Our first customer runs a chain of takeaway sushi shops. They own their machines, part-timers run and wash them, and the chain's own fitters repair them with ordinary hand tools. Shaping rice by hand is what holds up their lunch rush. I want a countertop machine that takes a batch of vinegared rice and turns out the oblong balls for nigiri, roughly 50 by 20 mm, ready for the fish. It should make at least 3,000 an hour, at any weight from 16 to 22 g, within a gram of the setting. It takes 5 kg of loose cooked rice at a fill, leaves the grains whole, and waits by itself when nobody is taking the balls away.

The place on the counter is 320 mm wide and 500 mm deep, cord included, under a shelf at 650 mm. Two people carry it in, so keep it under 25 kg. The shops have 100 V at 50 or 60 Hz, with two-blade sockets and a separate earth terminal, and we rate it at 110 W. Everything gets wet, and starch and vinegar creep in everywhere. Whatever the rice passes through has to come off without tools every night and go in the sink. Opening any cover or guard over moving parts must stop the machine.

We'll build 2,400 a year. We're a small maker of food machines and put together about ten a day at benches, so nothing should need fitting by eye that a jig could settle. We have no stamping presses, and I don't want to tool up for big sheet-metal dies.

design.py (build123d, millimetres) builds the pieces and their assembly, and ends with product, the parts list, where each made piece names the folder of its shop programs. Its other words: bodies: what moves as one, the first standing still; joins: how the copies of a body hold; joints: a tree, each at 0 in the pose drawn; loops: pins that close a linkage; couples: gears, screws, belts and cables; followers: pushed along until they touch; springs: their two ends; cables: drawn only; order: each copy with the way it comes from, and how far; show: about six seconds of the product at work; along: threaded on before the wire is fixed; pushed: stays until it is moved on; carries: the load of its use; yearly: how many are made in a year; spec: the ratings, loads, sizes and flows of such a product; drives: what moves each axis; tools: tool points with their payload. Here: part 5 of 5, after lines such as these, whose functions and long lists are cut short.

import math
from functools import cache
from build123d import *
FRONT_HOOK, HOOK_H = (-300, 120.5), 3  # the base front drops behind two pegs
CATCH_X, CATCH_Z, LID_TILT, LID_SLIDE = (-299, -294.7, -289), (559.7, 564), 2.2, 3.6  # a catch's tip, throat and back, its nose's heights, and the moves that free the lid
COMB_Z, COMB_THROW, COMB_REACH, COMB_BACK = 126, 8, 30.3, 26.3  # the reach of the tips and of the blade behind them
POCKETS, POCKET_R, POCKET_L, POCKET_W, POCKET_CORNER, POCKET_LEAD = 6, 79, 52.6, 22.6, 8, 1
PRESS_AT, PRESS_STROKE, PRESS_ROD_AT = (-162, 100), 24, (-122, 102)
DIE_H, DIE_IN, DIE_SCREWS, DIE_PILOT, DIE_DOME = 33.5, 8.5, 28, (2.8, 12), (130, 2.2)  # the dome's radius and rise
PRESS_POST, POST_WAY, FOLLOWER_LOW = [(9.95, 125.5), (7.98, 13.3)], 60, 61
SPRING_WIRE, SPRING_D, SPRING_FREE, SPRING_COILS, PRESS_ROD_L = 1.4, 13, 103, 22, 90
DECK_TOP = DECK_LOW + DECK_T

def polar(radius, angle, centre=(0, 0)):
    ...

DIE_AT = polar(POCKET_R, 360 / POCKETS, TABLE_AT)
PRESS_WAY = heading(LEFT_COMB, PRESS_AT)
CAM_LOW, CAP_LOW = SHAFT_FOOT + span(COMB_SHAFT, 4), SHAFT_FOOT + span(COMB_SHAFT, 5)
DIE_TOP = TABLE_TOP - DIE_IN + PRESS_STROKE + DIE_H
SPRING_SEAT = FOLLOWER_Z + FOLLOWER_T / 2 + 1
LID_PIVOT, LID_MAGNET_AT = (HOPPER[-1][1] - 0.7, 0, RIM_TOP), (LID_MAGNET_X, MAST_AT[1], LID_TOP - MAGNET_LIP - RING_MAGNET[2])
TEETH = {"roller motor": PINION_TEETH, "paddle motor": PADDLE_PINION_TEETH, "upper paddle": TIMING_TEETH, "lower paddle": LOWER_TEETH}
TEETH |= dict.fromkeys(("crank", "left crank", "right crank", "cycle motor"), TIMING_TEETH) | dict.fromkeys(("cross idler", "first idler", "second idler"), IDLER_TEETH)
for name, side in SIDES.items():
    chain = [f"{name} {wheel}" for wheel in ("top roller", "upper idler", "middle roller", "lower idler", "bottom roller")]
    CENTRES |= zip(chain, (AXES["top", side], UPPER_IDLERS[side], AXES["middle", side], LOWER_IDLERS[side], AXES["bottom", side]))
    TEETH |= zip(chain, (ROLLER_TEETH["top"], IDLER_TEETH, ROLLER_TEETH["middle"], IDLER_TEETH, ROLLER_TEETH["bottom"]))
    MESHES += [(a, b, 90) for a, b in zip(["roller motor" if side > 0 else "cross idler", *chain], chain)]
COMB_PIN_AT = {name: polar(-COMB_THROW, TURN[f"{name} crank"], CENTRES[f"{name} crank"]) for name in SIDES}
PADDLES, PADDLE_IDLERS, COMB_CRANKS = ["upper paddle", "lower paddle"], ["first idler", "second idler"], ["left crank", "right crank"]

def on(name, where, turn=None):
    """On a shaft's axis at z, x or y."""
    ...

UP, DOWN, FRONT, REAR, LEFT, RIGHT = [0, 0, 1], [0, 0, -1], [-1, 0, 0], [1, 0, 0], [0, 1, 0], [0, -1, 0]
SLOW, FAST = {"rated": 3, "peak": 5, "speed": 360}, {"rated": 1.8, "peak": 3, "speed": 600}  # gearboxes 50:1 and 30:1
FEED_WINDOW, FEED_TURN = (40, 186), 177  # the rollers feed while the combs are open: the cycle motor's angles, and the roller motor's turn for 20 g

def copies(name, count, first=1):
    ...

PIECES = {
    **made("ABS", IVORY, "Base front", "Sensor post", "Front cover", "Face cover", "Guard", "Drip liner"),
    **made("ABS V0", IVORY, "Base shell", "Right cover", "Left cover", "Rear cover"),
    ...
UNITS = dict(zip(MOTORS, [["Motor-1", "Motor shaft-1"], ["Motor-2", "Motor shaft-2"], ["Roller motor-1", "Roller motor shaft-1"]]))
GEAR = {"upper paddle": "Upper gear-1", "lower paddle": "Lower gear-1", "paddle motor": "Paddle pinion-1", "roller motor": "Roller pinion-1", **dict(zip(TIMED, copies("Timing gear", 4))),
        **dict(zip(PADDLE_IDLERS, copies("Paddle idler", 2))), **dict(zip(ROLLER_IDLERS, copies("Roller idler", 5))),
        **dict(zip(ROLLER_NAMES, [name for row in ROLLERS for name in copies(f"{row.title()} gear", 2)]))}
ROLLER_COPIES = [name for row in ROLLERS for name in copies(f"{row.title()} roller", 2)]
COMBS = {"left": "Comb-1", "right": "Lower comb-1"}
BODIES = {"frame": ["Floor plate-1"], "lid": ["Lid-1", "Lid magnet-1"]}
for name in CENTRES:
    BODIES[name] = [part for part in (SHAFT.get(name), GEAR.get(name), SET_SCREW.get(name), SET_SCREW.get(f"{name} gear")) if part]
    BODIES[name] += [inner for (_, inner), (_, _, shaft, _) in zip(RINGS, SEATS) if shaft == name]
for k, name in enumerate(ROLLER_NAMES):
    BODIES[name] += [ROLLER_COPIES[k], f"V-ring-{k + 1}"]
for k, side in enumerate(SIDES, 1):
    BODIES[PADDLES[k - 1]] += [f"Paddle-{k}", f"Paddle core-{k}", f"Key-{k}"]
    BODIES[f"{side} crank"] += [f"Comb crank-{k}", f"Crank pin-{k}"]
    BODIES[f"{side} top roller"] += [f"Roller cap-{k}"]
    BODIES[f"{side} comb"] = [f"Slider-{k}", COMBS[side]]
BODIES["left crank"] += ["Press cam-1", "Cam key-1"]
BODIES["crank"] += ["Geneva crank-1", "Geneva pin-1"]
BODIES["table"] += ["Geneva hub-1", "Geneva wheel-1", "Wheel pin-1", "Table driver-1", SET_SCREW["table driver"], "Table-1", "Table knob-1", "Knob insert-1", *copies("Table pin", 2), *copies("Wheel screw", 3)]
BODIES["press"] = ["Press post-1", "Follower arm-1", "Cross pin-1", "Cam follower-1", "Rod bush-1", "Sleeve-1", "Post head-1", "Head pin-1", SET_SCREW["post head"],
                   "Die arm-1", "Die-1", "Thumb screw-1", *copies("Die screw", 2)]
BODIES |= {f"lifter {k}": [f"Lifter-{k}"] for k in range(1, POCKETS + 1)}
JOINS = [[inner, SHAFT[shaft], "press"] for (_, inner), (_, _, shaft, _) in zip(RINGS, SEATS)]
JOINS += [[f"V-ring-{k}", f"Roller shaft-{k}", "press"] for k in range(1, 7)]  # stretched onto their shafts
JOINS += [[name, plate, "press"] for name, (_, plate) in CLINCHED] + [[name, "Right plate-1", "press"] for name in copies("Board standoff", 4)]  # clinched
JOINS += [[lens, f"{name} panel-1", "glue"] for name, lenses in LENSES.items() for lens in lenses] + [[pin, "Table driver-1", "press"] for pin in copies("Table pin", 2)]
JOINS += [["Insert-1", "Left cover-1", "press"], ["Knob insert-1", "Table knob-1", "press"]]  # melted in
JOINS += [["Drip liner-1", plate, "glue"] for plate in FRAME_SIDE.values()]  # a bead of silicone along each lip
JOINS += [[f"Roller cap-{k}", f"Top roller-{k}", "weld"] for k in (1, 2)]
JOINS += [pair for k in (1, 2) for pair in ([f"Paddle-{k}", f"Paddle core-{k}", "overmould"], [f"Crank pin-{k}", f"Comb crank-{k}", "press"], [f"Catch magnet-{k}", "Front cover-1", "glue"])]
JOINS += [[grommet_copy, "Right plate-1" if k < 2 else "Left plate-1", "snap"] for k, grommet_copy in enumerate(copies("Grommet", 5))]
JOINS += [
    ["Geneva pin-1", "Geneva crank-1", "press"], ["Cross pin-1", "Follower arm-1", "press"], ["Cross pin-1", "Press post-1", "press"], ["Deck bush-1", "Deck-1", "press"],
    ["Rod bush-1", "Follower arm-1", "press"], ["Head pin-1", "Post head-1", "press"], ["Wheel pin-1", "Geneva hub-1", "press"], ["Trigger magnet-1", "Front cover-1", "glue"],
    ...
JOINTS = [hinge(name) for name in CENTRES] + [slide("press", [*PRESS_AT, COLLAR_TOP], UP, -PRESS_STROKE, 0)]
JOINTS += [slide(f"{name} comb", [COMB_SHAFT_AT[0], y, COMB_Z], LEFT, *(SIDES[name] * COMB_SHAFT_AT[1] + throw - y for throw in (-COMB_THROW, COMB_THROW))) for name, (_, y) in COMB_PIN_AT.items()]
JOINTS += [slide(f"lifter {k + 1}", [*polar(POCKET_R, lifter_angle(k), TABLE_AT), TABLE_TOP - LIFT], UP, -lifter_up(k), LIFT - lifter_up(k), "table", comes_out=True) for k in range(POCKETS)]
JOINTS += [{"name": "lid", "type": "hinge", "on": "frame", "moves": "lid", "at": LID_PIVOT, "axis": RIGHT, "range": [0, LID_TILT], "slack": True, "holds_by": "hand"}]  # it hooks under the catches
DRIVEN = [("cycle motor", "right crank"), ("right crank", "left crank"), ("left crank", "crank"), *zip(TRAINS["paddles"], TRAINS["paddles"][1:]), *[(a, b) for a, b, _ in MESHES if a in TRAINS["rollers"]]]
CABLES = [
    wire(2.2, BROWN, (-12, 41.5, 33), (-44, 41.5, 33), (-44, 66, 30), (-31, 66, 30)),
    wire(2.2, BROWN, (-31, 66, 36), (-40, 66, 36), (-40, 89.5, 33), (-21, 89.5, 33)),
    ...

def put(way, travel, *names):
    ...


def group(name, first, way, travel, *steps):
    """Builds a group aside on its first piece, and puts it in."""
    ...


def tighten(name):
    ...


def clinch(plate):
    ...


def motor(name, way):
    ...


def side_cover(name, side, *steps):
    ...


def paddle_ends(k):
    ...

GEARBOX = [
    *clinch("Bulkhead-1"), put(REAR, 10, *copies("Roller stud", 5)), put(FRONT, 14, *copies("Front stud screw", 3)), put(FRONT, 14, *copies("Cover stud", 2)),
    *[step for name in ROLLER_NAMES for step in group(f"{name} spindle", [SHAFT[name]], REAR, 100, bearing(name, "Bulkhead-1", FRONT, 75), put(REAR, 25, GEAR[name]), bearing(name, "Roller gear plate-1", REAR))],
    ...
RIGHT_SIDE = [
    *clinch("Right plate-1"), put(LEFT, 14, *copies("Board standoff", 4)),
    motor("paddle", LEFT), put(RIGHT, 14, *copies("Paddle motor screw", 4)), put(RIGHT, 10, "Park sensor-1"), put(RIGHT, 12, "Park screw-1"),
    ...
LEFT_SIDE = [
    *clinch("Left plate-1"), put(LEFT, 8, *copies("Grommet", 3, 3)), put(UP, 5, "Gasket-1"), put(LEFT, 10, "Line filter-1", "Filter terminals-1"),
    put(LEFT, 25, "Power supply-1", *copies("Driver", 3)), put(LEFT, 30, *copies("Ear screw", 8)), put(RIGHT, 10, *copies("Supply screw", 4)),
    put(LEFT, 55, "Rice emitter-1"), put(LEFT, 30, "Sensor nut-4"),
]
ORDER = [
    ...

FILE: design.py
    *group("deck with motor", ["Deck-1"], UP, 90, *clinch("Deck-1"), put(UP, 10, "Deck bush-1"), put(UP, 8, "Deck grommet-1"), motor("cycle", UP), put(DOWN, 14, *copies("Cycle motor screw", 4)),
           put(DOWN, 25, GEAR["cycle motor"]), tighten("cycle motor gear"), put(UP, 15, "Home sensor-1"), put(UP, 25, "Sensor nut-1")),
    put(UP, 14, *copies("Deck screw", 6)), put(Plane(on("left crank", CAM_LOW)).x_dir, 5, "Cam key-1"), put(UP, 70, "Press cam-1"),
    *[step for k, name in enumerate(COMB_CRANKS, 1) for step in (*group(f"{name} cap", [f"Comb crank-{k}"], UP, 15, put(UP, 25, f"Crank pin-{k}")), tighten(name))],
    *group("press ram", ["Press post-1"], UP, 15, put(DOWN, 55, "Follower arm-1"), put([*polar(1, POST_WAY), 0], 25, "Cross pin-1"), put([*polar(-1, PRESS_WAY), 0], 14, "Cam follower-1"),
           put(UP, 12, "Rod bush-1")),
    put(UP, 10, "Press spring-1"), put(UP, 105, "Spring rod-1"), put(DOWN, 12, "Rod nut-1"),
    *group("base housing", ["Base shell-1"], UP, 180, put(UP, 18, "Collar bush-1"), *group("sensor in post", ["Sensor post-1"], UP, 10, put(DOWN, 50, "Piece sensor-1"))),
    *group("driver with pins", ["Table driver-1"], UP, 25, put(UP, 10, *copies("Table pin", 2))), tighten("table driver"),
    put(UP, 50, "Ramp-1"), put(UP, 50, *copies("Ramp screw", 3), *copies("Shell screw", 2)),
    *group("column", ["Bulkhead-1"], UP, 100, *GEARBOX, *group("right frame", ["Right plate-1"], RIGHT, 100, *RIGHT_SIDE), put(RIGHT, 12, *copies("Bulkhead screw", 2)), put(LEFT, 10, *copies("Comb rod", 2)),
           put(LEFT, 135, "Slider-2"), put(LEFT, 75, "Slider-1"), put(LEFT, 170, "Drip liner-1"), *group("left frame", ["Left plate-1"], LEFT, 40, *LEFT_SIDE), put(LEFT, 12, *copies("Bulkhead screw", 2, 3)),
           put(FRONT, 90, "Face cover-1"), put(REAR, 40, *copies("Face screw", 4)), put(FRONT, 60, *copies("V-ring", 6))),
    put(DOWN, 55, *copies("Toe screw", 4)), *side_cover("Right", -1, put(LEFT, 10, "Cover switch-1")), *side_cover("Left", 1, put(LEFT, 10, "Insert-1")),
    *group("rear with switch", ["Rear cover-1"], REAR, 20, put(UP, 95, "Mast-1"), put(UP, 20, "Lid switch-1")), put(REAR, 12, *copies("Rear screw", 4)),
    {"group": "turntable", "steps": [{"put": ["Table-1"]}, put(UP, 55, *copies("Lifter", POCKETS))]}, {"put": ["@turntable"], "path": [[0, 0, 24.5], [-55, 0, 0], [0, 0, 5], [-195, 0, 0]]},

    *group("knob with insert", ["Table knob-1"], UP, 45, put(DOWN, 20, "Knob insert-1")),
    {"put": ["Base front-1"], "path": [[0, 0, HOOK_H + 0.5], [-150, 0, 0]]}, *[put(FRONT, 20, name) for name in COMBS.values()], put(FRONT, 70, "Channel plate-1"), put(FRONT, 55, *ROLLER_COPIES[2:]),
    *[step for k in (1, 2) for step in group(f"capped roller {k}", [f"Top roller-{k}"], FRONT, 55, put(REAR, 5, f"Roller cap-{k}"))],
    *group("channel lid", ["Roller cover-1"], FRONT, 30, put(RIGHT, 6, "Cover magnet-1"), put(REAR, 70, "Channel wall-1")), put(FRONT, 12, *copies("Wing nut", 2)), put(UP, 50, "Sleeve-1"),
    *group("head with pin", ["Post head-1"], UP, 14, put(UP, 10, "Head pin-1")), tighten("post head"),
    *group("press head", ["Die arm-1"], UP, 6, put(DOWN, 10, "Die-1"), put(UP, 18, *copies("Die screw", 2))), put(UP, 14, "Thumb screw-1"), put(FRONT, 140, "Guard-1"), put(LEFT, 14, "Thumb screw-2"),
    *group("rice feeder", ["Supply hopper-1"], UP, 165, *[step for k in (2, 1) for step in group(f"paddle {k}", [f"Paddle core-{k}"], UP, 150, put(LEFT, 150, f"Paddle-{k}"), *paddle_ends(k))],
           put(UP, 110, "Retainer-1"), put(REAR, 175, "Lock wire-1")),
    *group("front with magnets", ["Front cover-1"], FRONT, 70, put(REAR, 6, *copies("Catch magnet", 2)), put(RIGHT, 3, "Trigger magnet-1"), put(FRONT, 5, "Nameplate-1")),
    put(UP, 40, "Hopper-1"), {"group": "lid with magnet", "steps": [{"put": ["Lid-1"]}, put(UP, 6, "Lid magnet-1")]},
    {"put": ["@lid with magnet"], "turn": {"at": LID_PIVOT, "axis": RIGHT, "angle": LID_TILT}, "path": [[-LID_SLIDE, 0, 0], [0, 0, 25]]},
    put(REAR, 40, "Mains cord-1", "Plug-1", *copies("Plug blade", 2)),  # wired in with the gland; only its hank is tied last
]

product = {
    "name": "Nigiri rice ball former",
    "yearly": 2400,
    "pieces": PIECES,
    "bodies": BODIES,
    "joins": JOINS,
    "joints": JOINTS,
    "couples": [{"follows": b, "drive": a, "ratio": -TEETH[a] / TEETH[b], "between": [GEAR[b], GEAR[a]]} for a, b in DRIVEN],
    "loops": [{"between": [f"{name} comb", f"{name} crank"], "type": "slot", "along": REAR, "at": [*at, COMB_Z], "axis": UP} for name, at in COMB_PIN_AT.items()],
    "followers": [{"joint": "table", "between": ["Geneva wheel-1", "Geneva pin-1"], "pushed": True}, {"joint": "press", "between": ["Cam follower-1", "Press cam-1"], "toward": -1},
                  *[{"joint": f"lifter {k}", "between": [f"Lifter-{k}", "Ramp-1"], "toward": -1} for k in range(1, POCKETS + 1)]],
    "springs": [{"copy": "Press spring-1", "from": ["press", [*PRESS_ROD_AT, SPRING_SEAT]], "to": ["frame", [*PRESS_ROD_AT, DECK_TOP + PRESS_ROD_L]]}],
    "drives": [{"joint": name, "by": unit, **(FAST if name == "roller motor" else SLOW)} for name, unit in UNITS.items()],
    "tools": [{"on": "Die-1", "at": [*DIE_AT, DIE_TOP - DIE_H], "payload_kg": 0.022}],
    "carries": [{"on": ["Supply hopper-1"], "newtons": 55}],  # a full load of rice
    # Rails
    #   100 V AC, 1.8 A: cord, gland, fuse in the live core, two-pole switch, line filter, power supply.
    #   Earth: the cord's core to a screw of its own in the floor plate; from a second screw to the filter, and on to the supply.
    #   24 V, 6.5 A: power supply to the main board. Its relay passes this on to the three drivers, 1.6 A each at rated torque and 2.8 A at the peak; the paddles' driver is set to 1.6 A.
    #   5 V, 0.5 A: converter on the main board, for the controller and both panels.
    # Loads and inputs, each lead with a keyed plug
    #   Cycle, roller and paddle motor: a driver each; phases and Hall sensors in one black cable; power, run/brake, speed and pulses in one grey cable from the board.
    #   The three drivers' plugs have 8, 7 and 6 ways, and the left panel's is of another series.
    #   Home, park, rice and piece sensor: 24 V, an input and a three-core cable each; the rice emitter's two cores share its receiver's plug. Left and right panel: a grey cable each.
    #   Start: one key of the left panel. The piece sensor pauses the cycle, and the rice sensor the paddles.
    #   Stop: the start key, pressed again, ends the cycle and runs the paddles on to the park sensor, where both drive slots stand upright.
    #   The reed switches of roller cover, front cover and lid lie in series with the relay's coil, so that opening one cuts all drives.
    #   The roller cover's magnet is part of that cover, and its reed lets go within 10 mm of drawing it forward.
    #   The lid's magnet is part of the lid, whose front cannot rise before its rear has: the reed lets go within 6 mm, and when the hopper is lifted.
    #   The power key breaks the relay's self-hold without the controller. The controller reads the drivers' rail back, and will not start over a welded contact.
    "cables": CABLES,
    "order": ORDER,
    "show": [{"move": {"cycle motor": 360 * k + end, "paddle motor": 360 * k + end, "roller motor": FEED_TURN * (k + (end > FEED_WINDOW[0]))}, "seconds": (end - start) / 360, "steady": True}
             for k in range(POCKETS) for start, end in zip((0, *FEED_WINDOW), (*FEED_WINDOW, 360))],
    "spec": {"grams": 20000, "volts": 100, "watts": 110},
}
